**Kick-off: crawler raise borer for slot holes**

Our mining customers open each stope with a slot hole, and today they drill and blast it. They want a crawler rig that stands in the drift and bores the hole upward, with nobody under the opening.

**Hole.** 670 mm diameter, up to 60 m long. It may run plumb, up to 30° back from plumb along the drift, or up to 15° to either side. Later cutter heads will be larger, so the feed must push 1,700 kN and the spindle must turn with 82 kN m.

**Place.** Drift roofs at the boring site are 3.9 to 4.1 m high. On the way there the rig passes headings 3.5 m wide, pipes hung at 3.7 m and ramps of 1 in 5, with no mains along the route. The customers' low-loader takes 20 t. Expect abrasive slurry everywhere.

**Supplies.** 380 V with 90 kW for the main motor; water at up to 20 bar.

**Drill rods.** The customers keep their own:
- 200 mm diameter, 900 mm between shoulders, 160 kg
- a 210 mm pin at the lower end and a box on top, thread 140 x 6
- four flats, 176 mm across, over the lowest 150 mm

Nobody lifts a rod by hand. The rig also needs a 500 kg hoist.

**Safety.** A burst hose must not drop the string or the rig. A stop button must be in reach on both sides of the carrier and where rods are handled.

**Business.** Twenty rigs a year, at a works cost under 700,000 euro each. We are heavy steel fabricators with a machine shop. Our lathe takes nothing over 300 mm in diameter, and at this volume there is no money for dies or casting patterns.

The designer's answer:

**Where 1,700 kN goes**

Boring upward, the rock pushes the string down, so the floor carries the thrust. Sixty metres is 67 rods, or 10.7 t, which the feed must also lift and hold.

The first choice is what stands on the floor. If the carrier took the thrust, its chassis and levelling jacks would have to carry it. Four 90 mm jacks at about 20 MPa give 520 kN, less than a third of what is needed. So I build a derrick that stands on its own base, and the carrier only brings it. A saddle slides 250 mm along the two rear columns and lets the base down onto the rock.

For slanted holes the base leaves the floor, and four floor jacks between the columns take over. They see the thrust, the roof jacks (4 x 165 kN) and about 80 kN of derrick: 2,440 kN. Four 160 mm bores have 80,400 mm², so that is 30 MPa. I buy them with lock valves that hold 45 MPa. Cross webs 30 mm thick lead the force from the feed rods out to them.

Roof jacks inside the four columns steady the top. Their pads swivel 35° on balls, so they lie flat at every angle asked for.

**A long stroke under a low roof**

To add a rod, the head must open a gap for 900 mm of rod and its 210 mm pin, under a string whose own pin hangs down 210 mm. That is 1,320 mm of travel; I take 1,440 mm, which leaves 120 mm to swing the rod in.

Between base and table there are 2,395 mm. A single-stage cylinder of this stroke is over 2,880 mm long when it is out, so it loses. Four two-stage telescopes with 2 x 720 mm fit, and at the top their caps stay 15 mm under the table.

Each telescope is two cylinders in series, because the stage's piston is closed. The 185 mm barrels give 1,830 kN at 17 MPa, and the 130 mm stages 1,860 kN at 35 MPa. Thrust therefore hardly depends on which stage is out. Counterbalance valves sit directly on the cylinders, under each hollow rod and at each barrel's cap, so a burst hose drops nothing.

The stage tube is the tight piece. Its 12.5 mm wall sees 35 x 130 / 25 = 182 MPa, but the short thread relief has only 8.5 mm left, and nominally 268 MPa. S355 would leave 355 / 268 = 1.3 against yield where 1.5 is usual, so the tubes are of quenched and tempered 42CrMo4, which yields at 650 MPa or more and leaves 2.4.

The barrels push on the carriage through welded shoulders, so the thrust does not hang on bolts. Welded frames never match four barrels exactly, so the carriage goes over them with play, and a shim is ground for each gap.

**Turning the string**

A motor driving the string directly would need 17 litres a turn at 30 MPa. I use a 4.5 litre radial piston motor and one planetary stage with 23, 25 and 73 teeth, a ratio of 4.17. At 30 MPa that gives 90 kN m before losses and about 82 after. Four planets share the load: 82 / 4.17 / 0.069 / 4 = 71 kN at each sun mesh, on teeth of module 6 and 140 mm width, in case-hardened steel.

Power sets the speed. After some 20% of losses, 90 kW turns 82 kN m at about 8 rpm. The motor's second displacement gives 30 rpm under light load.

The lathe limit shapes the head. Its 500 and 540 mm rings are cut from plate, then faced and bored on the mill. The push bearing is 420 mm across and needs a wider back than a 296 mm shaft shoulder, so a separate 360 mm collar is pressed on. Its chromed rim also carries the shaft seal, with a stainless flinger as a roof against slurry. At 360 mm the collar is beyond our lathe, so a shop that turns and grinds it has to be found.

Eight 20 mm dowels take the torque into the carriage. At the 94 kN m peak each carries 47 kN, or 150 MPa in shear. From there it goes to two 100 mm guide rods, 1,220 mm apart, with 67 kN on each at rated torque. At the worst head height the moment is 4/27 x 67 kN x 2.2 m = 22 kN m, or 225 MPa, which 42CrMo4 carries.

**Keeping 60 m of rod straight**

A pushed string buckles. A 200/100 mm tube under 1,700 kN may stand free for 9.5 m. I clamp a 660 mm stabiliser under the cutter head and on every eighth rod. The free length is then 7.2 m, good for 2,900 kN.

On the 670 mm head the pilot bit takes 220 kN and four roller cutters 145 kN each, 800 kN in all. The cutters are rated at 150 kN, so the controller holds the feed's relief valves down for this head.

**Handling rods**

The left front column is 849 mm from the hole. A loader arm of that reach, turning on the column, swings a rod straight onto the axis. A small jib with a 500 kg winch feeds it from the pile.

Two forks under the table hold the string by its flats while the head unscrews. On the way out the upper joint has to open instead, so a square collar rises from the head and locks the rod to it. Switches confirm the forks and the collar before the head moves on.

Cuttings fall into a collector under the roof. Its floor slopes at 19°, sprays wash it, and a hose leads off to a trough.

**Getting there**

Upright and lifted its full 250 mm off the floor, the derrick is 3.8 m tall, too much for the pipes. Two 125 mm cylinders lay it back 60°, which brings its highest point to about 3.3 m. Their lever is shortest when folded, 386 mm; at 28 MPa they still give 265 kN m, against roughly 80 for the derrick's weight. A bought self-locking slewing drive leans it sideways.

A 96 kW diesel drives the tracks, since there is no mains on the way. At 11 kN m a side on a 282 mm radius they pull 78 kN. A 1 in 5 ramp asks for 35 kN, plus about 18 for rolling.

**Twenty a year**

The cost aim rules out castings: a pattern for base or carriage would be spread over twenty pieces. The structure is S355 plate, cut and welded, with bearing seats machined after welding where alignment matters. Rods, shafts and stage tubes are 42CrMo4, and the bushes bronze. Chains, rollers, idlers, final drives, motors, pumps, valves and all cylinders but the feed's are bought.

**Hoses and assembly**

Nine hoses hang in a loop on the right to follow the head, and end at a bulkhead where each unscrews. Water has its own manifold. Five driver boards on a CAN bus switch the 60 valve coils, which saves running a wire from the controller to each.

The chassis gets its tracks first, then the tilt frame and the power units. Then come base and columns, feed cylinders, head, loader, table, collector and roof pads. Hoses are laid last. Most bushes have grease nipples, tanks have clean-out covers, and the chains are tightened with grease.

**Check against the brief**

- 670 mm hole, 60 m: buckling and string weight are covered; boring itself is to be tested.
- Angles: the travel is met for 30° back or 15° sideways, on an even floor. The grip isn't shown: at 30°, feet and pads need a friction of tan 30° = 0.58, which wet rock may not give, so anchors must be designed. At 30° with the derrick slid fully up, the front floor jacks use practically all of their 900 mm, so over a hollow they need packing plates or a longer stroke. Both extremes together are out of reach.
- 1,700 kN: met in both stages. The carriage girders, at an estimated 165 MPa, are to be strain-gauged.
- 82 kN m: met, at about 8 rpm and 30 MPa; 35 MPa gives 94.
- Roof 3.9 to 4.1 m: met; upright, the pads reach from 3.43 to 4.23 m. At 30° the rear pair just reaches 4.1 m, with the derrick slid up.
- Headings and pipes: met by layout, about 3.05 m wide and 3.3 m high. The hose loops set the right side and are to be checked on the first rig.
- Ramp of 1 in 5: met for pull; tipping and the brakes' hold are still to be calculated.
- Slurry: scrapers on feed, guide rods and saddle, and the flinger on the head, keep it out there; wear is to be tested. The bushes of collector and loader have no scrapers yet, and must get them.
- Nobody under the opening: met while boring, missed while a stabiliser is fitted or taken off. Its halves must be brought in, locked, released and taken out by remote control; the room for that has to be worked out. The cutter head, too, comes down under the finished hole, and a way to take it off from outside is still missing.
- 20 t: estimated at 18 t with fluids; to be weighed.
- 380 V, 90 kW and 20 bar water: met; the motor is rated for the first two, manifold and swivel for the third.
- Customers' rods: the threads and flats fit, and for plumb holes no rod is lifted by hand. The piled rods lie along the left track with their box ends forward, within 90 mm of the hook's 920 mm circle, so they lift within 2° of plumb. In a pile beside the derrick, with the box ends to the rear, these would lie 0.3 to 0.45 m outside the circle. Missed for slanted holes: at 30° a plumb rod is 900 x sin 30° = 450 mm out of line with the gripper, so a sloping rest on the derrick must hand it over. The rest and the hook's reach to it have to be worked out, and passing the rod to the tilted loader is to be tested.
- 500 kg hoist: met for pull; the drum pulls 200 N m / 30 mm = 6.7 kN, against 4.9. Not shown for the 6 mm rope on its 60 mm drum: strength and life need a sum, and perhaps a larger drum.
- Burst hose: met by the valves on the cylinders and the self-locking lean drive.
- Stop buttons: met, on the cabinet, on the hood and at the loader.
- Works cost: not costed; the parts list must be priced before release. Welded plate, bought running gear and the small motor with its own gear stage serve it.

Besides the grip at a slant, three weak spots are left in this layout. Upright, the centre of mass lies only about 50 mm behind the front idlers, so the rig may tram only when laid back and without its string. The controller frees the tracks only while the inclinometer on the saddle shows the derrick laid back by 45° or more; on a ramp of 1 in 5 it still shows 60 - 11 = 49°. If the inclinometer falls silent, the tracks stay locked. The derrick rises only once the valve bank's pressure sensors find the front levelling jacks loaded, and these lift only when it is laid back again. Stabilisers are bolted on by hand over the lowered collector, so somebody reaches in under the opening at every eighth rod, and again to take off the cutter head. For slanted holes the loader cannot yet take a rod from the hook.

The model that follows still lacks the anchors, the scrapers for collector and loader, the remote handling of stabilisers and cutter head, and the sloping rest for the rods. All of them must be made before its release.

design.py (build123d, millimetres) builds the pieces and their assembly, and ends with product, the parts list, where each made piece names the folder of its shop programs. Part 1 of 8:

FILE: design.py
"""Crawler slot raise borer, braced upright for boring a 670 mm hole upward. The origin is the hole's axis on the floor."""
import math
from functools import cache
from typing import NamedTuple

from build123d import *


# ---------------------------------------------------------------- sizes

# Derrick
COLUMN_X, COLUMN_Y, COLUMN_D, COLUMN_WALL = 720, 450, 160, 12.5
FRAME_L, FRAME_W, FRAME_R = 1640, 1100, 100
SOLE_T, BASE_T, BASE_TOP, BASE_TAIL, WEB_T = 25, 50, 240, 40, 20
WEB_Y, WEB_X, OUTER_WEB_X, CROSS_WEB_Y, CROSS_WEB_T, BEARER_Y = 480, 400, 860, 323, 30, 65
CORNER_D, CORNER_BORE, COLUMN_Z, WELL_D = 200, 150, 146, 520
FLOOR_JACK_X, FLOOR_JACK_Y, FOOT_D, FOOT_BALL_D, FOOT_Z, SWIVEL = 740, 205, 200, 110, 80, 35  # floor jacks, behind the front columns
TABLE_TOP, TABLE_T, BEAM_Z, BEAM_T, BEAM_X, BEAM_Y = 2865, 50, 2635, 30, 385, 530
TABLE_Z = TABLE_TOP - TABLE_T
SOCKET_D, SOCKET_Z, SOCKET_BOLTS = 188, 2620, (2670, 2760)
GUIDE_X, GUIDE_D, GUIDE_SLEEVE_D, GUIDE_SEAT_D, GUIDE_SLEEVE_Z, GUIDE_SLEEVE_L = 610, 100, 140, 116, 1480, 600
PAD_D, PAD_Z, PAD_TOP, BALL_D, STUD_D, JACK_PCD = 240, 3784, 106, 80, 46, 158

# Feed: two-stage telescopes
FEED_X, FEED_Y, STROKE, ROD_OUT, STAGE_OUT = 525, 165, 720, 560, 435
BARREL_D, BARREL_BORE, BARREL_L, STAGE_D, STAGE_BORE, STAGE_L, FEED_ROD_D, FEED_ROD_L = 220, 185, 872, 155, 130, 813, 90, 877
PISTON_L, SEAL_W, SEAL_H, BAND_T, FEED_PCD, OIL_D, STAB_D = 45, 10, 7.5, 1.5, 56, 22, 26
STAGE_NOSE, ROD_SEAT = 65, 2  # the stage's gland below its tube; the rod's seat below the base's top
STAGE_Z = BASE_TOP + STAGE_NOSE + ROD_OUT
BARREL_Z = STAGE_Z + 3 + STAGE_OUT
CHEEK_X, CHEEK_Y, CHEEK_T, CHEEK_Z, PAD_H, PAD_BOLTS = 234, 325, 45, 1580, 150, ((55, -50), (80, 0), (55, 50))
DECK_T, GIRDER_T, GIRDER_H, RIB_T, RIB_H, SHOULDER_X = 110, 50, 200, 50, 150, 150
DECK_UNDER = CHEEK_Z + PAD_H
DECK_TOP = DECK_UNDER + DECK_T

HEAD_D, HOUSING_D, RING_PCD, HOUSING_PCD, MOTOR_PCD, SWIVEL_PCD = 540, 500, 500, 460, 376, 110
ADAPTER_Z, RING_Z, DECK_Z, PULL_Z, PUSH_Z, COVER_Z, COVER_TOP = 1487, 1566, 1735, 1810, 1919, 2038, 2067  # each ring is a plate, ground 1 mm thinner
MODULE, SUN_TEETH, PLANET_TEETH, RING_TEETH, PLANETS, FACE = 6, 23, 25, 73, 4, 140
ORBIT, RATIO = MODULE * (SUN_TEETH + PLANET_TEETH) / 2, 1 + RING_TEETH / SUN_TEETH
CAGE_D, CAGE_Z, CAGE_GAP, PIN_D, PLANET_BORE = 400, 1563, 149, 60, 89.96  # N6 on the bearing
SPLINE, SUN_SPLINE, BACKLASH = (6, 35), (5, 20), 0.4  # module and teeth
SHAFT_D, SHAFT_Z, SHAFT_TOP, COLLAR_D = 260, 1776, 2100, 296  # the collar is as large as the lathe swings
THRUST_D, THRUST_H, THRUST_STEP, SEAL_D, FLINGER_D, FLINGER_T = 360, 59, 26, 400, 420, 3
SLEEVE_Z, HEAD_TOP, WATER_D = 1975, 2260, 40
SHROUD_Z, LIFT_PLATE_Z, HEAD_RAM_Y, HEAD_LIFT = 2085, 2185, 310, 55

ROD_D, ROD_L, ROD_BORE, ROD_FLATS, FLATS_L = 200, 900, 100, 176, 150
ROD_THREAD, ROD_PIN_L, PIN_BORE, BOX_L = (140, 6), 210, 60, 215
REAMER_Z, REAMER_T, CUTTER_L, BIT_Z = 3670, 60, 140, 3985
INNER_CUTTER, GAUGE_CUTTER = (188, 3906, 8), (242, 3877, 48)  # radius, height and slope: between them they sweep the face from the pilot hole to the gauge

# Table wrench
FORK_Z, FORK_T, FORK_W, FORK_L, FORK_OPEN, WRENCH_Z, GUARD_Y = 2743, 70, 316, 198, 150, 2765, 540

# Collector
SLEEVE_BOTTOM, SLEEVE_TOP, LUG_T, BAR, BAR_WALL = 3050, 3440, 40, 60, 5
TRAY_X, TRAY_Y, TRAY_TOP, APRON_Z, HOPPER_T = 562, 500, 3490, 3215, 5
FLOOR_Z, FLOOR_SLOPE, CHUTE_T, GUTTER_X, SPOUT_SLOPE = 3208, 19, 10, 50, 10
PAN_X, PAN_Y, PAN_H, PAN_T, PAN_R, PAN_RIB_PITCH, PAN_END_RIB = 582, 490, 190, 6, 170, 115, 400
PAN = [(PAN_X, 0), (PAN_X, PAN_Y), (-PAN_X, PAN_Y), (-PAN_X, 0)]
HOSE_D, WIPER_PCD, LIFT_BLOCK_Z, SPRAY_X, SPRAY_Z, SPRAY_D, SPRAY_BAR = 230, 296, 3370, (-360, -395, -430), 3382, 22, 40

# Rod loader, on the left front column
REACH = math.hypot(COLUMN_X, COLUMN_Y)
LOADER_ANGLE, LOADER_LIFT, JAW_OPEN = 188, 440, 80
SWING = 360 + math.degrees(math.atan2(COLUMN_Y, COLUMN_X)) - LOADER_ANGLE
PLATFORM_Z, SWING_GEAR_Z, SWING_MODULE, SWING_TEETH, PINION_TEETH = 881, 925, 5, 50, 17
PINION_X = SWING_MODULE * (SWING_TEETH + PINION_TEETH) / 2
POST_D, POST_Z, POST_L, POST_FLAT, KEY_W, KEY_T, KEY_L, KEY_RIB_PITCH, POST_SEAT_D = 184, 1000, 965, 87.5, 56, 12, 820, 24, 176
TOP_COLLAR_Z, SLIDER_D, SLIDER_Z, SLIDER_L = 1925, 220, 1083, 333
ARM_Z, ARM_H, ARM_T, ARM_JOINT, LOADER_RAM_X, HELD_ROD_Z = 1109, 267, 25, 360, 160, 1085
JAW_PIVOT, JAW_EYE, JAW_ANCHOR = (690, 70), (720, 133), (420, 110)

# Jib
JIB_X, JIB_Y, JIB_Z, JIB_H, JIB_W, JIB_L = -890, 60, 2528, 180, 80, 808
HOOK_X = -COLUMN_X + REACH * math.cos(math.radians(LOADER_ANGLE))
HOOK_Y = -COLUMN_Y + REACH * math.sin(math.radians(LOADER_ANGLE))
JIB_REACH, JIB_ANGLE = math.hypot(HOOK_X - JIB_X, HOOK_Y - JIB_Y), math.degrees(math.atan2(HOOK_Y - JIB_Y, HOOK_X - JIB_X))
SHEAVE_D, SHEAVE_Z, WINCH_X, DRUM_D, ROPE_D, HOOK_Z = 100, 2735, 190, 60, 6, 2490

# Saddle and tilt frame
LEAN_Z, BACK_Y, BACK_T, SADDLE_D, SADDLE_Z, SADDLE_L, SLIDE = 985, 420, 60, 220, 520, 465, 250
SLIDE_X, SLIDE_Y, SLIDE_LUG_Z, SLEW_PCD, SLEW_BOLT_PCD, DISC_PCD = 490, 545, 600, 500, 600, 350
TILT_FACE_Y, TILT_Y, TILT_Z, TILT_RIB_X, TILT_RIB_T, AXLE_D = 630, 820, 450, 300, 50, 80
TILT_EYE, TILT_ANCHOR, TILT_PIN_D = (TILT_Y, 1250), (3030, 880), 50
TILT_END_PLAY = 2  # beside each bush, for the scatter of the two weldments
TILT_FOLD = 60  # for travel; holes are bored within 30 degrees of plumb

# Carrier
RAIL_X, RAIL_T, RAIL_Z, RAIL_FRONT, RAIL_BACK, CROSS_Y, EAR_T = 400, 40, 300, 950, 5660, (1700, TILT_ANCHOR[0], 4120, 5380), 40
FLOOR_UNDER, FLOOR_T, FLOOR_X, FLOOR_FRONT, FLOOR_BACK = 732, 20, 900, 2380, 5400
FLOOR_TOP = FLOOR_UNDER + FLOOR_T
TRACK_X, TRACK_W, TRACK_Z, TRACK_R, SPROCKET_TEETH, LINKS, IDLER_Y = 700, 350, 330, 282, 13, 58, 1550
LINK_PITCH = 2 * math.pi * TRACK_R / SPROCKET_TEETH
SPROCKET_Y = IDLER_Y + (LINKS - SPROCKET_TEETH) / 2 * LINK_PITCH
TRACK_FRAME, TRACK_FRONT, TRACK_BACK, ROLLER_Y, TOP_ROLLER_Y = 200, 1970, 4280, range(2090, 4200, 412), (2580, 3580)
RECOIL, TAKE_UP = 70, 40  # the idler's way back against its spring, and forward as the chain wears
DRIVE_PCD, HUB_PCD, LEVEL_Y, OUTRIGGER_Z = 340, 260, (1040, 5530), 440
TANK_L, TANK_T, TANK_Y, TANK_W, TANK_H = 1500, 4, 3530, 500, 950
TANK = [(-TANK_L / 2, TANK_H), (-TANK_L / 2, 0), (TANK_L / 2, 0), (TANK_L / 2, TANK_H)]
HOOD_T, HOOD_Y, HOOD_L, HOOD_H, HOOD_BOLTS = 3, 3800, 1590, 1050, (120, 795, 1470)
HOOD = [(FLOOR_X, 0), (FLOOR_X, HOOD_H), (-FLOOR_X, HOOD_H), (-FLOOR_X, 0)]
MOTOR_X, MOTOR_Y, DIESEL_X, DIESEL_Y, COOLER_Y, VALVE_X, VALVE_Y = -480, 4380, 430, 4660, 5240, 690, 2880
CABINET_X, CABINET_Y, CABINET_W, CABINET_D, CABINET_H, CABINET_T, SILL_H = -480, 2850, 780, 410, 900, 3, 40
CABINET = [(-CABINET_D, 40 - CABINET_W / 2), (-CABINET_D, -CABINET_W / 2), (0, -CABINET_W / 2), (0, CABINET_W / 2), (-CABINET_D, CABINET_W / 2), (-CABINET_D, CABINET_W / 2 - 40)]
BOARD_L, BOARD_W, BOARD_T, SUPPLY_PLUG, BUS_PLUG, COIL_PLUG = 160, 100, 1.6, (-60, 39), (-18, 39), (-32, -39)
BOARD_HOLES = [(x, y) for y in (-45, 45) for x in (-75, 0, 75)]

# Cuttings trough and spare rods
TROUGH_W, TROUGH_H, TROUGH_L, TROUGH_T, TROUGH_SLOPE, TROUGH_HEADING, TROUGH_FOOT = 540, 110, 2480, 4, 24, 74, (1140, -2470)
TROUGH = [(-TROUGH_W / 2, TROUGH_H), (-TROUGH_W / 2, 0), (TROUGH_W / 2, 0), (TROUGH_W / 2, TROUGH_H)]
PILE_X, PILE_Y, PILE_PITCH = -1240, 1800, 204  # at the rods' shoulders; their boxes point forward, to the hook's circle


class Ram(NamedTuple):
    """A bought hydraulic cylinder: its sizes, and how far its rod is out as drawn."""
    outer: float
    bore: float
    rod: float
    stroke: float
    out: float
    spacer: float = 0
    cap = property(lambda r: round(r.bore / 4 + 8) + r.spacer)
    piston = property(lambda r: round(0.4 * r.bore))
    gland = property(lambda r: round(r.bore / 2))
    length = property(lambda r: r.cap + r.stroke + r.piston + r.gland)
    name = property(lambda r: f"hydraulic cylinder {r.bore}/{r.rod} x {r.stroke}, 35 MPa, with load-holding valve")


ROOF_RAM, COLLECTOR_RAM, WRENCH_RAM = Ram(120, 100, 70, 800, 460), Ram(76, 63, 36, 300, 150), Ram(66, 50, 30, FORK_OPEN, 0)
HEAD_RAM, LOADER_RAM, JAW_RAM = Ram(56, 40, 25, HEAD_LIFT, 0, 170), Ram(50, 40, 25, LOADER_LIFT, LOADER_LIFT), Ram(50, 40, 20, 92, 90)
SLIDE_RAM, TILT_RAM, LEVEL_RAM = Ram(95, 80, 40, SLIDE, SLIDE), Ram(150, 125, 70, 728, 726, 440), Ram(115, 90, 60, 400, 250)
FLOOR_RAM, TRACK_RAM = Ram(194, 160, 110, 900, 0), Ram(160, 90, 60, RECOIL + TAKE_UP, RECOIL, 380)

S355, ALLOY, GEAR_STEEL, IRON, BRONZE, STAINLESS = "structural steel S355", "alloy steel 42CrMo4", "case-hardening steel 16MnCr5", "ductile iron", "phosphor bronze", "stainless steel 304"
YELLOW, GREY, RED, DARK_RED, BLACK, GREEN, TAN = "#f2b81e paint", "#4a4f57 paint", "#d4233a paint", "#6e1620 paint", "#1c1d21 paint", "#6f8068 paint", "#c9a555 paint"
CHROME, STEEL, OILED = "chrome", "steel", "blackened steel"
COARSE = {6: 1, 8: 1.25, 10: 1.5, 12: 1.75, 16: 2, 20: 2.5, 24: 3}
CLEAR = {6: 6.6, 8: 9, 10: 11, 12: 13.5, 16: 17.5, 20: 22, 24: 26}
PORT_THREAD, PORT_FLAT, PORT_SINK = (18, 1.5), 28, 1.5  # ISO 9974 oil ports, and the flat that they seal on
NIPPLE_D, LEAD_IN = 6, 1  # DIN 71412 grease nipples; the chamfer on a seat
DOWEL_D, TORQUE_DOWEL_D, TORQUE_DOWEL_L, DOWEL_SEAT_L, DOWEL_SLOT = 12, 20, 40, 20, 3  # ISO 2338 pins; the depth of their seats
X, Y, Z = Vector(1, 0, 0), Vector(0, 1, 0), Vector(0, 0, 1)
UP, DOWN = (Align.CENTER, Align.CENTER, Align.MIN), (Align.CENTER, Align.CENTER, Align.MAX)

# ---------------------------------------------------------------- the parts list

AT, PIECES, BODY, MAKE = {}, {}, {}, {}


def listed(name, places, body, entry):
    """Enters a piece in the parts list, with the place and the body of each copy."""
    def enter(make):
        AT[name], PIECES[name], MAKE[name] = places, entry, cache(make)
        BODY[name] = [body] * len(places) if isinstance(body, str) else body
        return MAKE[name]
    return enter


def made(name, places, body, material=S355, finish=GREY, **more):
    return listed(name, places, body, {"folder": name.lower().replace(" ", "_"), "material": material, "finish": finish, **more})


def bought(name, places, body, sold_as, kg, finish=GREY, **more):
    return listed(name, places, body, {"bought": sold_as, "grams": round(kg * 1000), "finish": finish, **more})


def bolts(name, d, length, places, body, cap=False):
    """Class 10.9 bolts, each under the origin of its place. All are set with thread locker."""
    entry = {"bought": f"{'ISO4762' if cap else 'ISO4017'} M{d}x{length}", "finish": OILED}
    listed(name, places, body, entry)(lambda: make_cap_screw(d, length) if cap else make_bolt(d, length))


def set_screws(name, d, length, places, body):
    """Their sockets lie at the origins of their places."""
    listed(name, places, body, {"bought": f"ISO4026 M{d}x{length}", "finish": OILED})(lambda: make_set_screw(d, length))


def o_rings(name, bore, cord, places, body):
    listed(name, places, body, {"bought": f"ORING {bore}x{cord}"})(lambda: make_o_ring(bore, cord))


def thread(size, start, end, male=False):
    """A thread of size (d, pitch) on the piece's axis."""
    return {"male": male, "d": size[0], "pitch": size[1], "from": [0, 0, start], "to": [0, 0, end]}


def tapped(d, places, depth, male=False, pitch=None):
    """The threads of a bought piece."""
    return [{"male": male, "d": d, "pitch": pitch or COARSE[d], "from": list(p.position), "to": list((p * Pos(0, 0, -depth)).position)} for p in places]


# ---------------------------------------------------------------- places

def aim(point, way, x=None):
    return Location(Plane(point, x_dir=x, z_dir=way))


def across(y, x=0, z=0):
    """For a plate that stands across the rig: its x and y are X and Z, and it is thick toward -Y."""
    return aim((x, y, z), -Y, X)


def along(x, y=0, z=0):
    """For a plate that stands along the rig: its x and y are Y and Z, and it is thick toward +X."""
    return aim((x, y, z), X, Y)


def twice(*places):
    """Each place, and its half turn about the hole's axis."""
    return [turn * place for turn in (Pos(), Rot(0, 0, 180)) for place in places]


def ring_of(d, count, start=0):
    return [(d / 2 * math.cos(a), d / 2 * math.sin(a)) for k in range(count) for a in [math.radians(start + 360 * k / count)]]


def corners(length, width):
    return [(sx * length / 2, sy * width / 2) for sy in (-1, 1) for sx in (-1, 1)]


def on(points, z):
    return [Pos(x, y, z) for x, y in points]


def under(points, z):
    return [Pos(x, y, z) * Rot(180, 0, 0) for x, y in points]


def radial(d, z, *angles):
    return [Rot(0, 0, a) * along(d / 2, 0, z) for a in angles]


def each(outer, inner):
    return [a * b for a in outer for b in inner]


def spots(places):
    return [(p.position.X, p.position.Y) for p in places]


def repeat(names, count):
    return [name for name in names for _ in range(count)]


# ---------------------------------------------------------------- sketches and features

def outline(*points):
    """A polygon; a third number rounds that corner."""
    face = Face(Wire.make_polygon([p[:2] for p in points]))
    for x, y, r in (p for p in points if len(p) > 2):
        face = face.fillet_2d(r, [face.vertices().sort_by_distance((x, y, 0))[0]])
    return face if face.normal_at().Z > 0 else -face


def mirrored(*points):
    """An outline that is symmetric about the y axis, from its right half."""
    return outline(*points, *[(-p[0], *p[1:]) for p in reversed(points)])


def half_section(*rows):
    """The half section of a turned piece, from rows (diameter, z), or (diameter, z, corner radius)."""
    return Plane.XZ * outline(*[(d / 2, *rest) for d, *rest in rows])


def bent(path, t, r):
    """The section of a sheet whose outside runs anticlockwise along path."""
    points = [Vector(*p) for p in path]
    lefts = [Z.cross((b - a).normalized()) for a, b in zip(points, points[1:])]
    outer, inner = [path[0]], [tuple(points[0] + lefts[0] * t)[:2]]
    for p, u, v in zip(points[1:], lefts, lefts[1:]):
        convex, q = u.cross(v).Z > 0, p + (u + v) * (t / (1 + u.dot(v)))
        outer.append((p.X, p.Y, r + t * convex))
        inner.append((q.X, q.Y, r + t * (not convex)))
    return outline(*outer, path[-1], tuple(points[-1] + lefts[-1] * t)[:2], *reversed(inner))


def root_fillet(module, teeth):
    """Points (radius, angle) of the curve that the hob's rounded tip leaves under the involute."""
    pitch, nose, slope, points = module * teeth / 2, 0.27 * module, math.tan(math.radians(20)), []
    side, deep = math.pi * module / 4 + BACKLASH / 3 - 1.25 * module * slope - nose * math.tan(math.radians(35)), 1.25 * module - nose
    for roll in (share * deep / slope for share in (0, 0.08, 0.2, 0.4, 0.7, 1)):
        reach = 1 + nose / math.hypot(roll, deep)
        x, y = roll * reach, pitch - deep * reach
        points.append((math.hypot(x, y), math.pi / teeth - math.atan2(x, y) + (roll - side) / pitch))
    return points


def gear_flanks(module, teeth, internal=False):
    """Points on each flank of an involute gear with a tooth on the x axis. Of an internal gear: the same for its gaps."""
    pitch, base = module * teeth / 2, module * teeth / 2 * math.cos(math.radians(20))
    involute = lambda r: math.tan(a := math.acos(min(base / r, 1))) - a
    tip, root, play = (1.25, 0.8, BACKLASH) if internal else (1, 1.25, -BACKLASH)
    low, high = pitch - root * module, pitch + tip * module
    flank = [] if internal else root_fillet(module, teeth)
    low = flank.pop()[0] if flank else low
    flank += [(r, (math.pi * module + play) / (4 * pitch) + involute(pitch) - involute(r)) for k in range(7) for r in [low + (high - low) * k / 6]]
    sides = [(r, -a) for r, a in flank], flank[::-1]
    return [[Vector(r, 0, 0).rotate(Axis.Z, math.degrees(a) + 360 * k / teeth) for r, a in side] for k in range(teeth) for side in sides]


@cache
def gear_outline(module, teeth, internal=False):
    flanks, edges = gear_flanks(module, teeth, internal), []
    for flank, following in zip(flanks, flanks[1:] + flanks[:1]):
        edges += [Edge.make_spline(flank), Edge.make_three_point_arc(flank[-1], (flank[-1] + following[0]).normalized() * flank[-1].length, following[0])]
    return Face(Wire(edges))


def gear_gaps(module, teeth):
    """What the hob takes out of a blank."""
    return Face(Wire.make_circle(module * (teeth + 4) / 2), [gear_outline(module, teeth).outer_wire()])


def drill(d, places, depth=None):
    """Through holes along z at points, or holes of a depth into the face at places."""
    with Locations(*places):
        Hole(d / 2) if depth is None else Cylinder(d / 2, depth, align=DOWN, mode=Mode.SUBTRACT)


def block(x, y, z, mode=Mode.ADD):
    """A block between the two ends of each of x, y and z."""
    with Locations((sum(x) / 2, sum(y) / 2, sum(z) / 2)):
        Box(abs(x[1] - x[0]), abs(y[1] - y[0]), abs(z[1] - z[0]), mode=mode)


def boss(d, length, *places, mode=Mode.ADD):
    with Locations(*places):
        Cylinder(d / 2, length, align=UP, mode=mode)


def tube(d, bore, length):
    Cylinder(d / 2, length, align=UP)
    Hole(bore / 2)


def lead_in(d, *places, size=LEAD_IN):
    """A chamfer at the mouth of a bore of diameter d, in the face at places."""
    with Locations(*places):
        Cone(d / 2, d / 2 + size, size, align=DOWN, mode=Mode.SUBTRACT)


def dowel_seats(d, places, depth=DOWEL_SEAT_L):
    """For two dowels that are pressed into the mating piece: a hole, and a slot that points at it and takes up the scatter of their distance."""
    hole, slot = places
    drill(d, [hole], depth)
    with BuildSketch(Plane(slot.position, x_dir=slot.position - hole.position, z_dir=Plane(slot).z_dir)) as sketch:
        SlotCenterToCenter(DOWEL_SLOT, d)
    extrude(sketch.sketch, -depth, mode=Mode.SUBTRACT)


def oil_port(place, depth):
    """A port with its flat, in a round outside at place."""
    with Locations(place):
        Box(100, PORT_FLAT, PORT_SINK, align=DOWN, mode=Mode.SUBTRACT)
    drill(PORT_THREAD[0], [place], depth)


def grease_hole(place, depth):
    drill(NIPPLE_D, [place], 10)
    drill(4.5, [place], depth)


def plain_ring(d, bore, length):
    with BuildPart() as ring:
        tube(d, bore, length)
    return ring.part


def box_section(width, height, wall):
    with BuildSketch() as sketch:
        RectangleRounded(width, height, 2 * wall)
        RectangleRounded(width - 2 * wall, height - 2 * wall, wall, mode=Mode.SUBTRACT)
    return sketch.sketch


def bush_section(bore, seat, length, flange_d, flange_t):
    """A flanged bush with a lead-in, 0.1 tight in its seat; the flange lies under z = 0."""
    return half_section((bore, -flange_t), (flange_d, -flange_t), (flange_d, 0), (seat + 0.1, 0), (seat + 0.1, length - 2), (seat - 1, length), (bore, length))


def seated_section(d, bore, seat, depth, length, stock=0):
    """A sleeve with a bush's seat in each end, which runs out in a relief."""
    rows = [(seat + 1, 0), (seat - 2 * stock, 1 + 2 * stock), (seat - 2 * stock, depth - 3), (seat + 1, depth - 3), (seat + 1, depth), (bore, depth)]
    return half_section((d, 0), (d, length), *[(size, length - z) for size, z in rows], *reversed(rows))


def pin_section(d, length):
    """A headed pin, 0.1 under its holes; the head lies over z = 0."""
    return half_section((0, 8), (d + 12, 8), (d + 14, 7), (d + 14, 0), (d - 0.1, 0), (d - 0.1, 2 - length), (d - 2, -length), (0, -length))


def barrel_section(r):
    return half_section((0, 0), (r.outer, 0), (r.outer, r.length), (r.rod + 0.2, r.length), (r.rod + 0.2, r.length - r.gland), (r.bore, r.length - r.gland), (r.bore, r.cap), (0, r.cap))


def rod_section(r, end):
    """Piston and rod, in the barrel's coordinates."""
    z = r.cap + r.out
    return half_section((0, z), (r.bore - 0.2, z), (r.bore - 0.2, z + r.piston), (r.rod, z + r.piston), (r.rod, end), (0, end))


def flange(ram, size, pitch, d, z):
    """A cylinder's square flange with four bolt holes, between the two heights in z."""
    with BuildSketch(Plane.XY.offset(z[0])) as sketch:
        RectangleRounded(size, size, d)
        Circle(ram.outer / 2 - 2, mode=Mode.SUBTRACT)
        with Locations(*corners(pitch, pitch)):
            Circle(CLEAR[d] / 2, mode=Mode.SUBTRACT)
    extrude(sketch.sketch, z[1] - z[0])


def flats(z):
    """The four wrench flats of a rod, between the two heights in z."""
    with Locations((0, 0, sum(z) / 2)), PolarLocations(ROD_FLATS / 2 + 15, 4):
        Box(30, ROD_FLATS, z[1] - z[0], mode=Mode.SUBTRACT)


# ---------------------------------------------------------------- standard parts

@cache
def make_bolt(d, length):
    across_flats, head = {6: (10, 4), 8: (13, 5.3), 10: (16, 6.4), 12: (18, 7.5), 16: (24, 10), 20: (30, 12.5), 24: (36, 15)}[d]
    with BuildPart() as bolt:
        with BuildSketch():
            RegularPolygon(across_flats / 2, 6, major_radius=False)
        extrude(amount=head)
        Cylinder(d / 2, length, align=DOWN)
    return bolt.part


@cache
def make_cap_screw(d, length):
    head, key = {3: (5.5, 2.5), 6: (10, 5), 8: (13, 6), 10: (16, 8), 12: (18, 10), 16: (24, 14), 20: (30, 17)}[d]
    with BuildPart() as screw:
        Cylinder(head / 2, d, align=UP)
        Cylinder(d / 2, length, align=DOWN)
        with BuildSketch(Plane.XY.offset(d)):
            RegularPolygon(key / 2, 6, major_radius=False)
        extrude(amount=-0.55 * d, mode=Mode.SUBTRACT)
    return screw.part


@cache
def make_set_screw(d, length):
    with BuildPart() as screw:
        Cylinder(d / 2, length, align=DOWN)
        with BuildSketch():
            RegularPolygon(d / 4, 6, major_radius=False)
        extrude(amount=-d / 2, mode=Mode.SUBTRACT)
    return screw.part


def hex_nut(d, across_flats, high=6):
    with BuildPart() as nut:
        with BuildSketch():
            RegularPolygon(across_flats / 2, 6, major_radius=False)
            Circle(d / 2, mode=Mode.SUBTRACT)
        extrude(amount=high)
    return nut.part


@cache
def make_o_ring(bore, cord):
    with BuildPart() as ring:
        Torus((bore + cord) / 2, cord / 2)
    return ring.part


# ---------------------------------------------------------------- base, columns and guide rods

COLUMNS, FEEDS, GUIDES = corners(2 * COLUMN_X, 2 * COLUMN_Y), corners(2 * FEED_X, 2 * FEED_Y), [(-GUIDE_X, 0), (GUIDE_X, 0)]
SLIDES = [(-SLIDE_X, SLIDE_Y), (SLIDE_X, SLIDE_Y)]
FEED_BOLTS = spots(each(on(FEEDS, 0), on(ring_of(FEED_PCD, 4, 45), 0)))
BASE_UNDER, WIRE_SENSOR = BASE_TOP - BASE_T, Pos(340, 300, BASE_TOP)
WIRE_SENSOR_FEET = [(-45, 0), (45, 0)]
FLOOR_SPOTS, FLOOR_PITCH, FLOOR_FLANGE, JACK_FLANGE_T = corners(2 * FLOOR_JACK_X, 2 * FLOOR_JACK_Y), 180, 220, 40
FLOOR_BOLTS = spots(each(on(FLOOR_SPOTS, 0), on(corners(FLOOR_PITCH, FLOOR_PITCH), 0)))
LIMITER_BOLTS, HOSE_HOLE, GLAND_HOSE_HOLES = [(-75, 82), (75, 82)], (520, 82), corners(900, 60)
BASE_X, CROSS_WEB_OUT, WEB_H, ROD_SEAT_D = OUTER_WEB_X + CROSS_WEB_T, CROSS_WEB_Y + CROSS_WEB_T, BASE_UNDER - SOLE_T, FEED_ROD_D + 4


def base_outline():
    """It bulges round the floor jacks"""
    x, y = FRAME_L / 2, CROSS_WEB_OUT
    return mirrored((x, -FRAME_W / 2, FRAME_R), (x, -y - 50), (BASE_X, -y), (BASE_X, y), (x, y + 50), (x, FRAME_W / 2 + BASE_TAIL, FRAME_R))


def to_corner(offset):
    """How far before a corner's axis a web ends that passes it at this offset."""
    return math.sqrt(CORNER_D ** 2 / 4 - offset ** 2)


@made("Base sole", [Pos()], "derrick", finish=BLACK)
def make_base_sole():
    """Its windows give the way to the floor jacks, and to the bolts and valves under the cylinders"""
    x, y = COLUMN_X - 60, CROSS_WEB_OUT
    with BuildPart() as sole:
        extrude(mirrored((x, -FRAME_W / 2), (x, -y), (BASE_X, -y), (BASE_X, y), (x, y), (x, FRAME_W / 2 + BASE_TAIL)), SOLE_T)
        with BuildSketch():
            RectangleRounded(2 * WEB_X - 120, 2 * CROSS_WEB_Y - 60, 80)
            with GridLocations(WEB_X + WEB_T + OUTER_WEB_X, 2 * FLOOR_JACK_Y, 2, 2):
                RectangleRounded(OUTER_WEB_X - WEB_X - WEB_T - 10, FLOOR_FLANGE + 8, 15)
        extrude(amount=SOLE_T, mode=Mode.SUBTRACT)
        drill(CORNER_D + 0.4, COLUMNS)
        drill(56, SLIDES + GUIDES)
    return sole.part


@made("Base web", twice(across(-WEB_Y, 0, SOLE_T)), "derrick", finish=BLACK)
def make_base_web():
    end = COLUMN_X - to_corner(WEB_Y - COLUMN_Y)
    with BuildPart() as web:
        block((-end, end), (0, WEB_H), (0, WEB_T))
        drill(60, [(s * HOSE_HOLE[0], HOSE_HOLE[1]) for s in (-1, 1)])  # for hoses
        drill(10, LIMITER_BOLTS)
    return web.part


@made("Cross web", twice(across(-CROSS_WEB_Y, 0, SOLE_T)), "derrick", finish=BLACK)
def make_cross_web():
    """Runs from side to side, and takes the thrust from the feed rods out to the floor jacks"""
    with BuildPart() as web:
        block((-BASE_X, BASE_X), (0, WEB_H), (0, CROSS_WEB_T))
        drill(60, [(s * HOSE_HOLE[0], HOSE_HOLE[1]) for s in (-1, 1)])  # for hoses
    return web.part


@made("Base rib", twice(along(WEB_X, 0, SOLE_T)), "derrick", finish=BLACK)
def make_base_rib():
    with BuildPart() as rib:
        block((-CROSS_WEB_Y, CROSS_WEB_Y), (0, WEB_H), (0, WEB_T))
    return rib.part


@made("Base side", twice(along(OUTER_WEB_X, 0, SOLE_T)), "derrick", finish=BLACK)
def make_base_side():
    with BuildPart() as side:
        block((-CROSS_WEB_Y, CROSS_WEB_Y), (0, WEB_H), (0, CROSS_WEB_T))
    return side.part


@made("Base bearer", twice(across(-BEARER_Y, 0, SOLE_T), across(BEARER_Y + WEB_T, 0, SOLE_T)), "derrick", finish=BLACK)
def make_base_bearer():
    """With the cross web, it flanks a feed rod's seat and a floor jack's flange"""
    with BuildPart() as bearer:
        block((WEB_X + WEB_T, OUTER_WEB_X), (0, WEB_H), (0, WEB_T))
        drill(80, [(FEED_X, HOSE_HOLE[1] + 18)])  # for hoses
    return bearer.part


CORNER_FLAT = COLUMN_Y - CROSS_WEB_OUT


def corner_blank():
    with BuildPart() as blank:
        revolve(half_section((CORNER_BORE, 0), (CORNER_D, 0), (CORNER_D, BASE_UNDER), (COLUMN_D + 0.4, BASE_UNDER), (COLUMN_D + 0.4, COLUMN_Z), (CORNER_BORE, COLUMN_Z)), Axis.Z)
    return blank.part


@made("Base corner", [Pos(x, y, 0) * Rot(0, 0, math.copysign(90, -y)) for x, y in COLUMNS], "derrick", finish=BLACK)
def make_base_corner():
    """The column stands on its step and drains through it, and its flat is welded to the cross web"""
    with BuildPart() as corner:
        add(corner_blank())
        block((CORNER_FLAT, CORNER_D), (-50, 50), (SOLE_T, BASE_UNDER), Mode.SUBTRACT)
    return corner.part


@made("Base top", [Pos(0, 0, BASE_UNDER)], "derrick", finish=BLACK)
def make_base_top():
    """The four seats of the feed rods are milled level in one setting, after welding."""
    with BuildPart() as top:
        extrude(base_outline(), BASE_T)
        Hole(WELL_D / 2)  # the motor dips in here
        drill(COLUMN_D + 0.4, COLUMNS)
        drill(FLOOR_RAM.outer + 2, FLOOR_SPOTS)
        drill(16, FLOOR_BOLTS)
        drill(ROD_SEAT_D, on(FEEDS, BASE_T), ROD_SEAT)
        drill(CLEAR[16], FEED_BOLTS)
        drill(STAB_D + 2, FEEDS)
        drill(CLEAR[24], GUIDES + SLIDES)
        drill(32, GLAND_HOSE_HOLES)
        drill(8, on(spots(each([WIRE_SENSOR], on(WIRE_SENSOR_FEET, 0))), BASE_T), 22)
    return top.part


WELL_COLLAR_D, WELL_COLLAR_WALL = WELL_D + 40, 16


@made("Well collar", [Pos(0, 0, BASE_TOP)], "derrick", finish=BLACK)
def make_well_collar():
    return plain_ring(WELL_COLLAR_D, WELL_COLLAR_D - 2 * WELL_COLLAR_WALL, 70)


COLUMN_PLACES = [Pos(x, y, 0) * Rot(0, 0, 180 * (x < 0)) for x, y in COLUMNS]


@made("Column", each(COLUMN_PLACES, [Pos(0, 0, COLUMN_Z)]), "derrick")
def make_column():
    """Ground all along. The ways of saddle and loader are masked for painting, and run in grease."""
    with BuildPart() as column:
        tube(COLUMN_D, COLUMN_D - 2 * COLUMN_WALL, TABLE_Z - COLUMN_Z)
        drill(16, [along(COLUMN_D / 2, 0, z - COLUMN_Z) for z in SOCKET_BOLTS], COLUMN_WALL + 2)
    return column.part


FLOOR_JACK = "hydraulic cylinder 160/110 x 900, 35 MPa, holds 45 MPa on its lock valve, with front flange and ball foot"
FLOOR_BODIES, FOOT_BODIES = [f"floor jack {k + 1}" for k in range(4)], [f"foot {k + 1}" for k in range(4)]
FLOOR_JACK_TOP = BASE_UNDER - JACK_FLANGE_T + FLOOR_RAM.length
FLOOR_JACKS = under(FLOOR_SPOTS, FLOOR_JACK_TOP)


@bought("Floor jack barrel", FLOOR_JACKS, "derrick", FLOOR_JACK, 100)
def make_floor_jack_barrel():
    """The four stand the derrick on the rock when it is tilted or the carrier is levelled. Thrust, roof jacks and derrick load them with 2440 kN (30 MPa), and with 3020 kN (38 MPa) at the reliefs;
    they hold 3600 kN. Their flanges push on the base from below"""
    with BuildPart() as barrel:
        flange(FLOOR_RAM, FLOOR_FLANGE, FLOOR_PITCH, 16, (FLOOR_RAM.length - JACK_FLANGE_T, FLOOR_RAM.length))
        revolve(barrel_section(FLOOR_RAM), Axis.Z)
    return barrel.part


@bought("Floor jack rod", FLOOR_JACKS, FLOOR_BODIES, FLOOR_JACK, 90, CHROME)
def make_floor_jack_rod():
    centre, end = FLOOR_JACK_TOP - FOOT_Z, FLOOR_JACK_TOP - FOOT_Z - 58
    with BuildPart() as rod:
        revolve(rod_section(FLOOR_RAM, end), Axis.Z)
        boss(64, 30, (0, 0, end))
        with Locations((0, 0, centre)):
            Sphere(FOOT_BALL_D / 2)
    return rod.part


@bought("Floor jack foot", on(FLOOR_SPOTS, 0), FOOT_BODIES, FLOOR_JACK, 11, BLACK)
def make_floor_jack_foot():
    """Its rim bites into the rock."""
    with BuildPart() as foot:
        revolve(half_section((0, 6), (FOOT_D - 22, 6), (FOOT_D - 10, 0), (FOOT_D, 0), (FOOT_D, 25), (140, FOOT_Z), (130, FOOT_Z + 12), (0, FOOT_Z + 12)), Axis.Z)
        with Locations((0, 0, FOOT_Z)):
            Sphere(FOOT_BALL_D / 2 + 0.1, mode=Mode.SUBTRACT)
    return foot.part


bolts("Floor jack bolt", 16, 70, under(FLOOR_BOLTS, BASE_UNDER - JACK_FLANGE_T), "derrick", cap=True)
HOSE_GUIDE_Z, HOSE_GUIDE_T, HOSE_WINDOW = 1430, 40, (110, 200, 210)
HOSE_GUIDES = on(COLUMNS[1::2], HOSE_GUIDE_Z)
GUIDE_SCREW = radial(COLUMN_D + 40, HOSE_GUIDE_T / 2, 180)


@made("Hose guide", HOSE_GUIDES, "derrick")
def make_hose_guide():
    """The hoses to the table rise through its window."""
    near, far, wide = HOSE_WINDOW
    with BuildPart() as guide:
        with BuildSketch():
            Circle(COLUMN_D / 2 + 20)
            add(outline((0, -70), (near - 15, -wide / 2 - 15, 20), (far + 15, -wide / 2 - 15, 25), (far + 15, wide / 2 + 15, 25), (near - 15, wide / 2 + 15, 20), (0, 70)))
            with Locations(((near + far) / 2, 0)):
                RectangleRounded(far - near, wide, 15, mode=Mode.SUBTRACT)
        extrude(amount=HOSE_GUIDE_T)
        Hole(COLUMN_D / 2 + 0.5)
        drill(12, GUIDE_SCREW, 21)
    return guide.part


set_screws("Hose guide screw", 12, 20, each(HOSE_GUIDES, GUIDE_SCREW), "derrick")
STOP_BRACKET, STOP_BRACKET_T, STOP_REACH = Pos(*COLUMNS[2], HOSE_GUIDE_Z) * Rot(0, 0, 254), 25, 430
STOP_STATION, STATION_FEET, BRACKET_SCREW = STOP_BRACKET * Pos(STOP_REACH, 0, STOP_BRACKET_T), [(-55, 0), (55, 0)], radial(COLUMN_D + 40, STOP_BRACKET_T / 2, 180)


@made("Stop bracket", [STOP_BRACKET], "derrick")
def make_stop_bracket():
    """Holds a stop button within reach of the man at the loader"""
    with BuildPart() as bracket:
        with BuildSketch():
            Circle(COLUMN_D / 2 + 20)
            add(outline((0, -60), (STOP_REACH + 75, -30, 15), (STOP_REACH + 75, 30, 15), (0, 60)))
        extrude(amount=STOP_BRACKET_T)
        Hole(COLUMN_D / 2 + 0.5)
        drill(12, BRACKET_SCREW, 21)
        drill(6, [(STOP_REACH + x, y) for x, y in STATION_FEET])
    return bracket.part


@bought("Stop station", [STOP_STATION], "derrick", "emergency stop station, cast box with 40 mm button, two break contacts 24 V 6 A, IP67", 0.6, "#d4233a paint")
def make_stop_station():
    with BuildPart() as station:
        block((-65, 65), (-25, 25), (0, 6))
        block((-40, 40), (-32, 32), (0, 80))
        revolve(across(-32, 0, 44) * half_section((0, 0), (30, 0), (30, 16), (40, 18), (40, 28), (30, 33), (0, 34)), Axis((0, 0, 44), Y))
        drill(CLEAR[6], STATION_FEET)
    return station.part


set_screws("Stop bracket screw", 12, 20, each([STOP_BRACKET], BRACKET_SCREW), "derrick")
bolts("Stop station screw", 6, 25, each([STOP_STATION], on(STATION_FEET, 6)), "derrick", cap=True)
GUIDE_SOCKET_L, GUIDE_SOCKET_BORE = 85, GUIDE_D + 0.2


def guide_socket_blank(stock=0):
    bore = GUIDE_SOCKET_BORE - 2 * stock
    with BuildPart() as blank:
        revolve(half_section((bore, 0), (144, 0), (144, GUIDE_SOCKET_L - 4), (136, GUIDE_SOCKET_L), (GUIDE_SOCKET_BORE + 4, GUIDE_SOCKET_L), (bore, GUIDE_SOCKET_L - 4 - 2 * stock)), Axis.Z)
    return blank.part


@made("Guide socket", on(GUIDES, BASE_TOP) + under(GUIDES, BEAM_Z), "derrick")
def make_guide_socket():
    """Holds the rod's end square, against the head's torque. It is bored after welding."""
    return guide_socket_blank()


@made("Guide rod", on(GUIDES, BASE_TOP), "derrick", ALLOY, CHROME)
def make_guide_rod():
    with BuildPart() as rod:
        Cylinder(GUIDE_D / 2, BEAM_Z - BASE_TOP, align=UP)
        drill(24, [Rot(180, 0, 0), Pos(0, 0, BEAM_Z - BASE_TOP)], 60)
    return rod.part


bolts("Guide foot bolt", 24, 90, under(GUIDES, BASE_UNDER), "derrick")
bolts("Guide head bolt", 24, 70, on(GUIDES, BEAM_Z + BEAM_T), "derrick")


@bought("Height sensor", [WIRE_SENSOR], "derrick", "draw-wire encoder 1500 mm, 24 V 1 W, IP67", 1.2, BLACK)
def make_height_sensor():
    with BuildPart() as sensor:
        block((-58, 58), (-30, 30), (0, 6))
        block((-32, 32), (-30, 30), (6, 75))
        boss(14, 15, (0, 0, 75))
        drill(CLEAR[8], WIRE_SENSOR_FEET)
    return sensor.part


bolts("Height sensor bolt", 8, 20, each([WIRE_SENSOR], on(WIRE_SENSOR_FEET, 6)), "derrick")

# ---------------------------------------------------------------- feed cylinders
# Each telescope is two cylinders in series, for the stage's piston is closed. Barrels and stages have their own valve sections, reliefs and holding valves, so neither the thrust nor the hold depends on which is out.
# The barrels push with 17 MPa at most (1830 kN), through a valve under each cap; the stages with 35 MPa (1860 kN), through a valve under each hollow rod. The four pull 970 kN, with oil that enters over each gland.
# Both reliefs are set by the controller for the head that is fitted, and open when their coils are dead
# Pistons and glands are tightened with a pin spanner on thread locker, and seal on O-rings. The hoses' fittings are left out

BARREL_THREAD, STAGE_THREAD, STAGE_GLAND_THREAD, FEED_ROD_THREAD = (192, 3), (150, 2), (136, 2), (72, 3)
GLAND_RIM, GLAND_L, CAP_T, STAGE_GLAND_IN, BARREL_PORT_Z, STAGE_PORT_Z = 16, 60, 35, 45, 50, -14
GLAND_RING_Z, STAGE_RING_Z, RING_CORD, BACKUP_T, SCRAPER_W, PISTON_BAND, STAGE_BAND = 53, 39, 3, 1.5, 6, (31, 10), (4, 10)
BARREL_GROOVES, STAGE_GROOVES = (3, 16, (31, 25)), (-62, -50, (-37, 10))  # where scraper and seal begin; where the guide ring begins, and its width
STAGE_LAP, STAGE_TIP, STAGE_TIP_D, STAGE_PISTON_L, CROWN_D, ROD_RELIEF, SPANNER_D, PISTON_CORD = 30, 10, 144, 57, 175, 5, 11, 4
ROD_FOOT_Z, STAGE_PISTON_Z = BASE_TOP - ROD_SEAT, STAGE_Z + STAGE_L - STAGE_LAP
ROD_PISTON_Z, TOP_PORT_Z = ROD_FOOT_Z + FEED_ROD_L - PISTON_L, BARREL_L - GLAND_RIM - CAP_T - 11
FEED_PLACES = [Pos(x, y, 0) * Rot(0, 0, 180 * (x > 0)) for x, y in FEEDS]  # x points to the head
STAGES = [f"feed stage {k + 1}" for k in range(len(FEEDS))]


def feeds(z):
    return each(FEED_PLACES, [Pos(0, 0, z)])


def groove(d, floor, z, width):
    return [(d, z), (floor, z), (floor, z + width), (d, z + width)]


def piston_rows(bore, band):
    """The outside of a piston from its underside, with the grooves for its seal and its guide ring."""
    d = bore - 0.4
    grooves = groove(d, bore - 2 * SEAL_H, (PISTON_L - SEAL_W) / 2, SEAL_W), groove(d, bore - 2 * BAND_T, *band)
    return [(d - 2, 0), (d, 1), *(row for rows in sorted(grooves, key=lambda rows: rows[0][1]) for row in rows)]


def gland_rows(rod, scraper, seal, band):
    """The bore of a gland, from the oil outward: the grooves for its guide ring, seal and scraper."""
    d = rod + 0.4
    return [*groove(d, rod + 8, scraper, SCRAPER_W), *groove(d, rod + 2 * SEAL_H, seal, SEAL_W), *groove(d, rod + 2 * BAND_T, *band)][::-1]


def ring_groove(bore, z):
    """The groove for the O-ring at z, which is squeezed by a sixth, and for the back-up ring under it."""
    return groove(bore - 0.1, bore - 5, z - 2 - BACKUP_T, 4 + BACKUP_T)


def feed_rod_blank():
    d, z = FEED_ROD_THREAD[0], FEED_ROD_L - PISTON_L
    with BuildPart() as blank:
        revolve(half_section((OIL_D, 0), (FEED_ROD_D - 2, 0), (FEED_ROD_D, 1), (FEED_ROD_D, z - 4), (FEED_ROD_D - 3, z), (d - 5, z), (d - 5, z + ROD_RELIEF), (d, z + ROD_RELIEF), (d, FEED_ROD_L - 2),
                             (d - 4, FEED_ROD_L), (OIL_D, FEED_ROD_L)), Axis.Z)
    return blank.part


@made("Feed rod", feeds(ROD_FOOT_Z), "derrick", ALLOY, CHROME, threads=[thread(FEED_ROD_THREAD, FEED_ROD_L - PISTON_L + ROD_RELIEF, FEED_ROD_L, True)])
def make_feed_rod():
    """It finds its place on its seat when the head is first run down, and its bolts are tightened then."""
    with BuildPart() as rod:
        add(feed_rod_blank())
        drill(16, under(ring_of(FEED_PCD, 4, 45), 0), 40)
        revolve(half_section((0, 0), (STAB_D, 0), (STAB_D, 25), (0, 25 + 0.3 * STAB_D)), Axis.Z, mode=Mode.SUBTRACT)
        lead_in(STAB_D, *under([(0, 0)], 0))
    return rod.part


FEED_VALVE_W, FEED_VALVE_H, STAB_L, STAB_RING_Z = 130, 80, BASE_T - ROD_SEAT + 23, BASE_T - ROD_SEAT + 14


@bought("Feed valve", feeds(BASE_UNDER), "derrick", "counterbalance valve block with stab tube, 42 MPa, pilot ratio 4:1", 8, "zinc steel")
def make_feed_valve():
    """Shuts the oil in the stage, whatever happens to a hose, and passes the pull oil on to its gland"""
    with BuildPart() as valve:
        block((-55, 55), (-FEED_VALVE_W / 2, FEED_VALVE_W / 2), (-FEED_VALVE_H, 0))
        boss(36, 35, along(55, 0, -FEED_VALVE_H / 2))
        revolve(half_section((0, 0), (STAB_D - 0.1, 0), *ring_groove(STAB_D, STAB_RING_Z), (STAB_D - 0.1, STAB_L - 2), (STAB_D - 2, STAB_L), (0, STAB_L)), Axis.Z)
        drill(14, [Pos(0, 0, STAB_L)], BASE_T + 60)
        drill(CLEAR[16], ring_of(FEED_PCD, 4, 45))
    return valve.part


bolts("Feed rod bolt", 16, 160, under(FEED_BOLTS, BASE_UNDER - FEED_VALVE_H), "derrick", cap=True)
LIMITER, LIMITER_T = across(-WEB_Y - WEB_T, 0, SOLE_T), 55


@bought("Thrust limiter", [LIMITER], "derrick", "hydraulic manifold with proportional relief to 35 MPa, coil 24 V 0.8 A", 9, BLACK)
def make_thrust_limiter():
    """Limits the stages; the barrels' relief is in the head's valve block."""
    with BuildPart() as limiter:
        block((-95, 95), (35, 130), (0, LIMITER_T))
        boss(38, 45, (0, 100, LIMITER_T))
        drill(CLEAR[10], LIMITER_BOLTS)
    return limiter.part

bolts("Limiter bolt", 10, 70, each([LIMITER], on(LIMITER_BOLTS, LIMITER_T)), "derrick", cap=True)


ROD_LOCK_Z, STAGE_LOCK_Z, GLAND_LOCK_Z, LOCK_SCREW_L = PISTON_BAND[0] + 5, STAGE_BAND[0] + 5, 15, 12


def lock_screw(size, z):
    """The place of a set screw whose tip bears on a thread of this size."""
    return radial(size[0] + 2 * LOCK_SCREW_L, z, 180)


@made("Rod piston", feeds(ROD_PISTON_Z), "derrick", IRON, STEEL, threads=[thread(FEED_ROD_THREAD, ROD_RELIEF, PISTON_L)])
def make_rod_piston():
    """Its lock screw lies under the guide ring."""
    d, land = FEED_ROD_THREAD[0], STAGE_BORE - 0.4
    with BuildPart() as piston:
        revolve(half_section((d + 3, 0), *piston_rows(STAGE_BORE, PISTON_BAND), (land, PISTON_L - 1), (land - 2, PISTON_L), (d, PISTON_L), (d, ROD_RELIEF), (d + 1.6, ROD_RELIEF), (d + 1.6, 0.7)), Axis.Z)
        drill(SPANNER_D, on(ring_of(100, 4, 45), PISTON_L), 12)  # for the pin spanner
        drill(8, radial(STAGE_BORE - 2 * BAND_T, ROD_LOCK_Z, 180), 29)
    return piston.part


@made("Stage tube", feeds(STAGE_Z), STAGES, ALLOY, CHROME, threads=[thread(STAGE_GLAND_THREAD, 0, 27), thread(STAGE_THREAD, STAGE_L - STAGE_LAP, STAGE_L - STAGE_TIP, True)])
def make_stage_tube():
    """Its tip bears on the piston's roof."""
    d, inner, z, tip = STAGE_THREAD[0], STAGE_GLAND_THREAD[0], STAGE_L - STAGE_LAP, STAGE_L - STAGE_TIP
    with BuildPart() as stage:
        revolve(half_section((inner, 0), (STAGE_D - 2, 0), (STAGE_D, 3), (STAGE_D, z - 4), (d - 3, z - 4), (d - 3, z), (d, z), (d, tip), (STAGE_TIP_D, tip), (STAGE_TIP_D, STAGE_L - 1),
                             (STAGE_TIP_D - 1.2, STAGE_L), (STAGE_BORE, STAGE_L), (STAGE_BORE, 33), (STAGE_BORE + 2, 31), (inner + 1, 31), (inner + 1, 27), (inner, 27)), Axis.Z)
    return stage.part


@made("Stage piston", feeds(STAGE_PISTON_Z), STAGES, ALLOY, STEEL, threads=[thread(STAGE_THREAD, 0, STAGE_LAP - STAGE_TIP)])
def make_stage_piston():
    """Its roof parts the stage's oil from the barrel's, and its crown keeps the barrel's upper ports free. Its lock screw lies under the guide ring."""
    d, land, top, tip = STAGE_THREAD[0], BARREL_BORE - 0.4, STAGE_PISTON_L, STAGE_LAP - STAGE_TIP
    with BuildPart() as piston:
        revolve(half_section((d, 0), *piston_rows(BARREL_BORE, STAGE_BAND), (land, 35), (land - 2, 36), (CROWN_D, 36), (CROWN_D, top - 2), (CROWN_D - 4, top), (0, top), (0, STAGE_LAP),
                             *groove(STAGE_TIP_D + 0.2, STAGE_TIP_D + 5, STAGE_LAP - 4, 4)[2::-1], (STAGE_TIP_D + 0.2, tip + 4), (d + 1, tip + 4), (d + 1, tip), (d, tip)), Axis.Z)
        drill(SPANNER_D, radial(CROWN_D, 46, *range(45, 360, 90)), 12)  # for the pin spanner
        drill(8, radial(BARREL_BORE - 2 * BAND_T, STAGE_LOCK_Z, 180), 17)
    return piston.part


@made("Stage gland", feeds(STAGE_Z), STAGES, IRON, YELLOW, threads=[thread(STAGE_GLAND_THREAD, 5, 25, True)])
def make_stage_gland():
    """Its nose lands on the base and stops the stage, while the piston's roof is still 3 mm off the rod; so a stroke drives the air out down the rod."""
    d, bore, low = STAGE_GLAND_THREAD[0], FEED_ROD_D + 0.4, -STAGE_NOSE
    with BuildPart() as gland:
        revolve(half_section((bore, low), (124, low), (128, low + 2), (128, -50), (158, -50), (160, -49), (160, 0), (d - 4, 0), (d - 4, 5), (d, 5), (d, 25), (STAGE_BORE - 0.1, 28), *ring_groove(STAGE_BORE, STAGE_RING_Z),
                             (STAGE_BORE - 0.1, STAGE_GLAND_IN), (bore + 8, STAGE_GLAND_IN), (bore + 8, -24), (bore, -24), *gland_rows(FEED_ROD_D, *STAGE_GROOVES)), Axis.Z)
        drill(14, radial(160, -39, *range(15, 360, 30)), 12)  # for the pin spanner
        oil_port(*radial(160, STAGE_PORT_Z, 0), 33)
    return gland.part


def barrel_blank(stock=0):
    d, bore, length = BARREL_THREAD[0], BARREL_BORE - 2 * stock, BARREL_L - GLAND_RIM
    with BuildPart() as blank:
        revolve(half_section((d, 0), (BARREL_D, 0), (BARREL_D, length - 4), (BARREL_D - 8, length), (bore, length), (bore, 33 + 2 * stock), (BARREL_BORE + 2, 31), (d + 1, 31), (d + 1, 26), (d, 26)), Axis.Z)
    return blank.part


BARRELS = feeds(BARREL_Z + GLAND_RIM)


@made("Feed barrel", BARRELS, "carriage", S355, YELLOW, threads=[thread(BARREL_THREAD, 0, 26)])
def make_feed_barrel():
    """Honed after its pad and shoulder are welded on. Pull oil enters at the lower port; of the two just under the cap, one takes the holding valve and the other the bleed plug."""
    with BuildPart() as barrel:
        add(barrel_blank())
        for place in radial(BARREL_D, BARREL_PORT_Z, 0) + radial(BARREL_D, TOP_PORT_Z, 90, 270):
            oil_port(place, 19)
        drill(8, radial(BARREL_D, GLAND_LOCK_Z, 180), 15)
    return barrel.part


@made("Barrel cap", feeds(BARREL_Z + BARREL_L - CAP_T), "carriage", S355, YELLOW)
def make_barrel_cap():
    """Its cone and the barrel make the groove for a weld through the whole depth. At the top of the feed it stays 15 mm under the table's beam."""
    with BuildPart() as cap:
        revolve(half_section((0, 0), (BARREL_BORE - 2, 0), (BARREL_BORE - 0.2, 1), (BARREL_BORE - 0.2, 5), (BARREL_BORE - 30, CAP_T), (0, CAP_T)), Axis.Z)
    return cap.part


def top_ports(side):
    """The flat of each barrel's upper port, away from its twin (1) or toward it (-1); x points to the head."""
    return [aim((x, y + way * (BARREL_D / 2 - PORT_SINK), BARREL_Z + GLAND_RIM + TOP_PORT_Z), Y * way, X * math.copysign(1, -x)) for x, y in FEEDS for way in [side * math.copysign(1, y)]]


PORT_PLUG = "hexagon screw plug M18 x 1.5 with captive seal, ISO 9974"


@bought("Bleed plug", top_ports(1), "carriage", PORT_PLUG, 0.06, OILED, threads=[thread(PORT_THREAD, -12, 0, True)])
def make_port_plug():
    with BuildPart() as plug:
        boss(PORT_THREAD[0], 12, (0, 0, -12))
        boss(24, 4, Pos())
        with BuildSketch():
            RegularPolygon(9.5, 6, major_radius=False)
        extrude(amount=14)
    return plug.part


BARREL_VALVE_L, BARREL_VALVE_T = 70, 33


@bought("Barrel valve", top_ports(-1), "carriage", "counterbalance valve on a banjo bolt M18 x 1.5, 22 MPa, pilot ratio 4:1", 0.9, "zinc steel", threads=[thread(PORT_THREAD, -12, 0, True)])
def make_barrel_valve():
    """Shuts the oil in the barrel, whatever happens to a hose"""
    with BuildPart() as valve:
        boss(PORT_THREAD[0], 12, (0, 0, -12))
        boss(26, 3, Pos())
        block((-14, BARREL_VALVE_L), (-25, 25), (3, BARREL_VALVE_T))
        drill(12, under([(0, 0)], -12), 30)
        with BuildSketch(Plane.XY.offset(BARREL_VALVE_T)):
            RegularPolygon(5, 6, major_radius=False)
        extrude(amount=-7, mode=Mode.SUBTRACT)
    return valve.part


@made("Barrel gland", feeds(BARREL_Z), "carriage", IRON, YELLOW, threads=[thread(BARREL_THREAD, GLAND_RIM + 6, 40, True)])
def make_barrel_gland():
    d, bore, rim = BARREL_THREAD[0], STAGE_D + 0.4, GLAND_RIM
    with BuildPart() as gland:
        revolve(half_section((bore, 0), (BARREL_D - 2, 0), (BARREL_D, 1), (BARREL_D, rim), (d - 5, rim), (d - 5, rim + 6), (d, rim + 6), (d, 40), (BARREL_BORE - 0.1, 44), *ring_groove(BARREL_BORE, GLAND_RING_Z),
                             (BARREL_BORE - 0.1, 57), (172, GLAND_L), (bore, GLAND_L), *gland_rows(STAGE_D, *BARREL_GROOVES)), Axis.Z)
        drill(9, radial(BARREL_D, rim / 2, *range(0, 360, 60)), 12)  # for the pin spanner
    return gland.part


set_screws("Rod piston screw", 8, LOCK_SCREW_L, each(AT["Rod piston"], lock_screw(FEED_ROD_THREAD, ROD_LOCK_Z)), "derrick")
set_screws("Stage piston screw", 8, LOCK_SCREW_L, each(AT["Stage piston"], lock_screw(STAGE_THREAD, STAGE_LOCK_Z)), STAGES)
set_screws("Barrel gland screw", 8, LOCK_SCREW_L, each(BARRELS, lock_screw(BARREL_THREAD, GLAND_LOCK_Z)), "carriage")
o_rings("Rod piston ring", FEED_ROD_THREAD[0] - 5, PISTON_CORD, feeds(ROD_PISTON_Z + ROD_RELIEF / 2), "derrick")
o_rings("Stage piston ring", STAGE_TIP_D - 1, RING_CORD, feeds(STAGE_PISTON_Z + STAGE_LAP - 2), STAGES)


def backed_rings(name, backup, bore, z, body):
    """The O-rings at z in a bore, each with a back-up ring against extrusion."""
    o_rings(name, bore - 5, RING_CORD, feeds(z), body)
    bought(backup, feeds(z - 2 - BACKUP_T), body, f"slit back-up ring {bore - 5} x {bore} x {BACKUP_T}", bore * 2.6e-5, "white plastic", material="PTFE", flexible=True)(lambda: make_backup_ring(bore))


@cache
def make_backup_ring(bore):
    return plain_ring(bore, bore - 5, BACKUP_T)


backed_rings("Barrel gland ring", "Barrel backup ring", BARREL_BORE, BARREL_Z + GLAND_RING_Z, "carriage")
backed_rings("Stage gland ring", "Stage backup ring", STAGE_BORE, STAGE_Z + STAGE_RING_Z, STAGES)
backed_rings("Stab ring", "Stab backup ring", STAB_D, BASE_UNDER + STAB_RING_Z, "derrick")
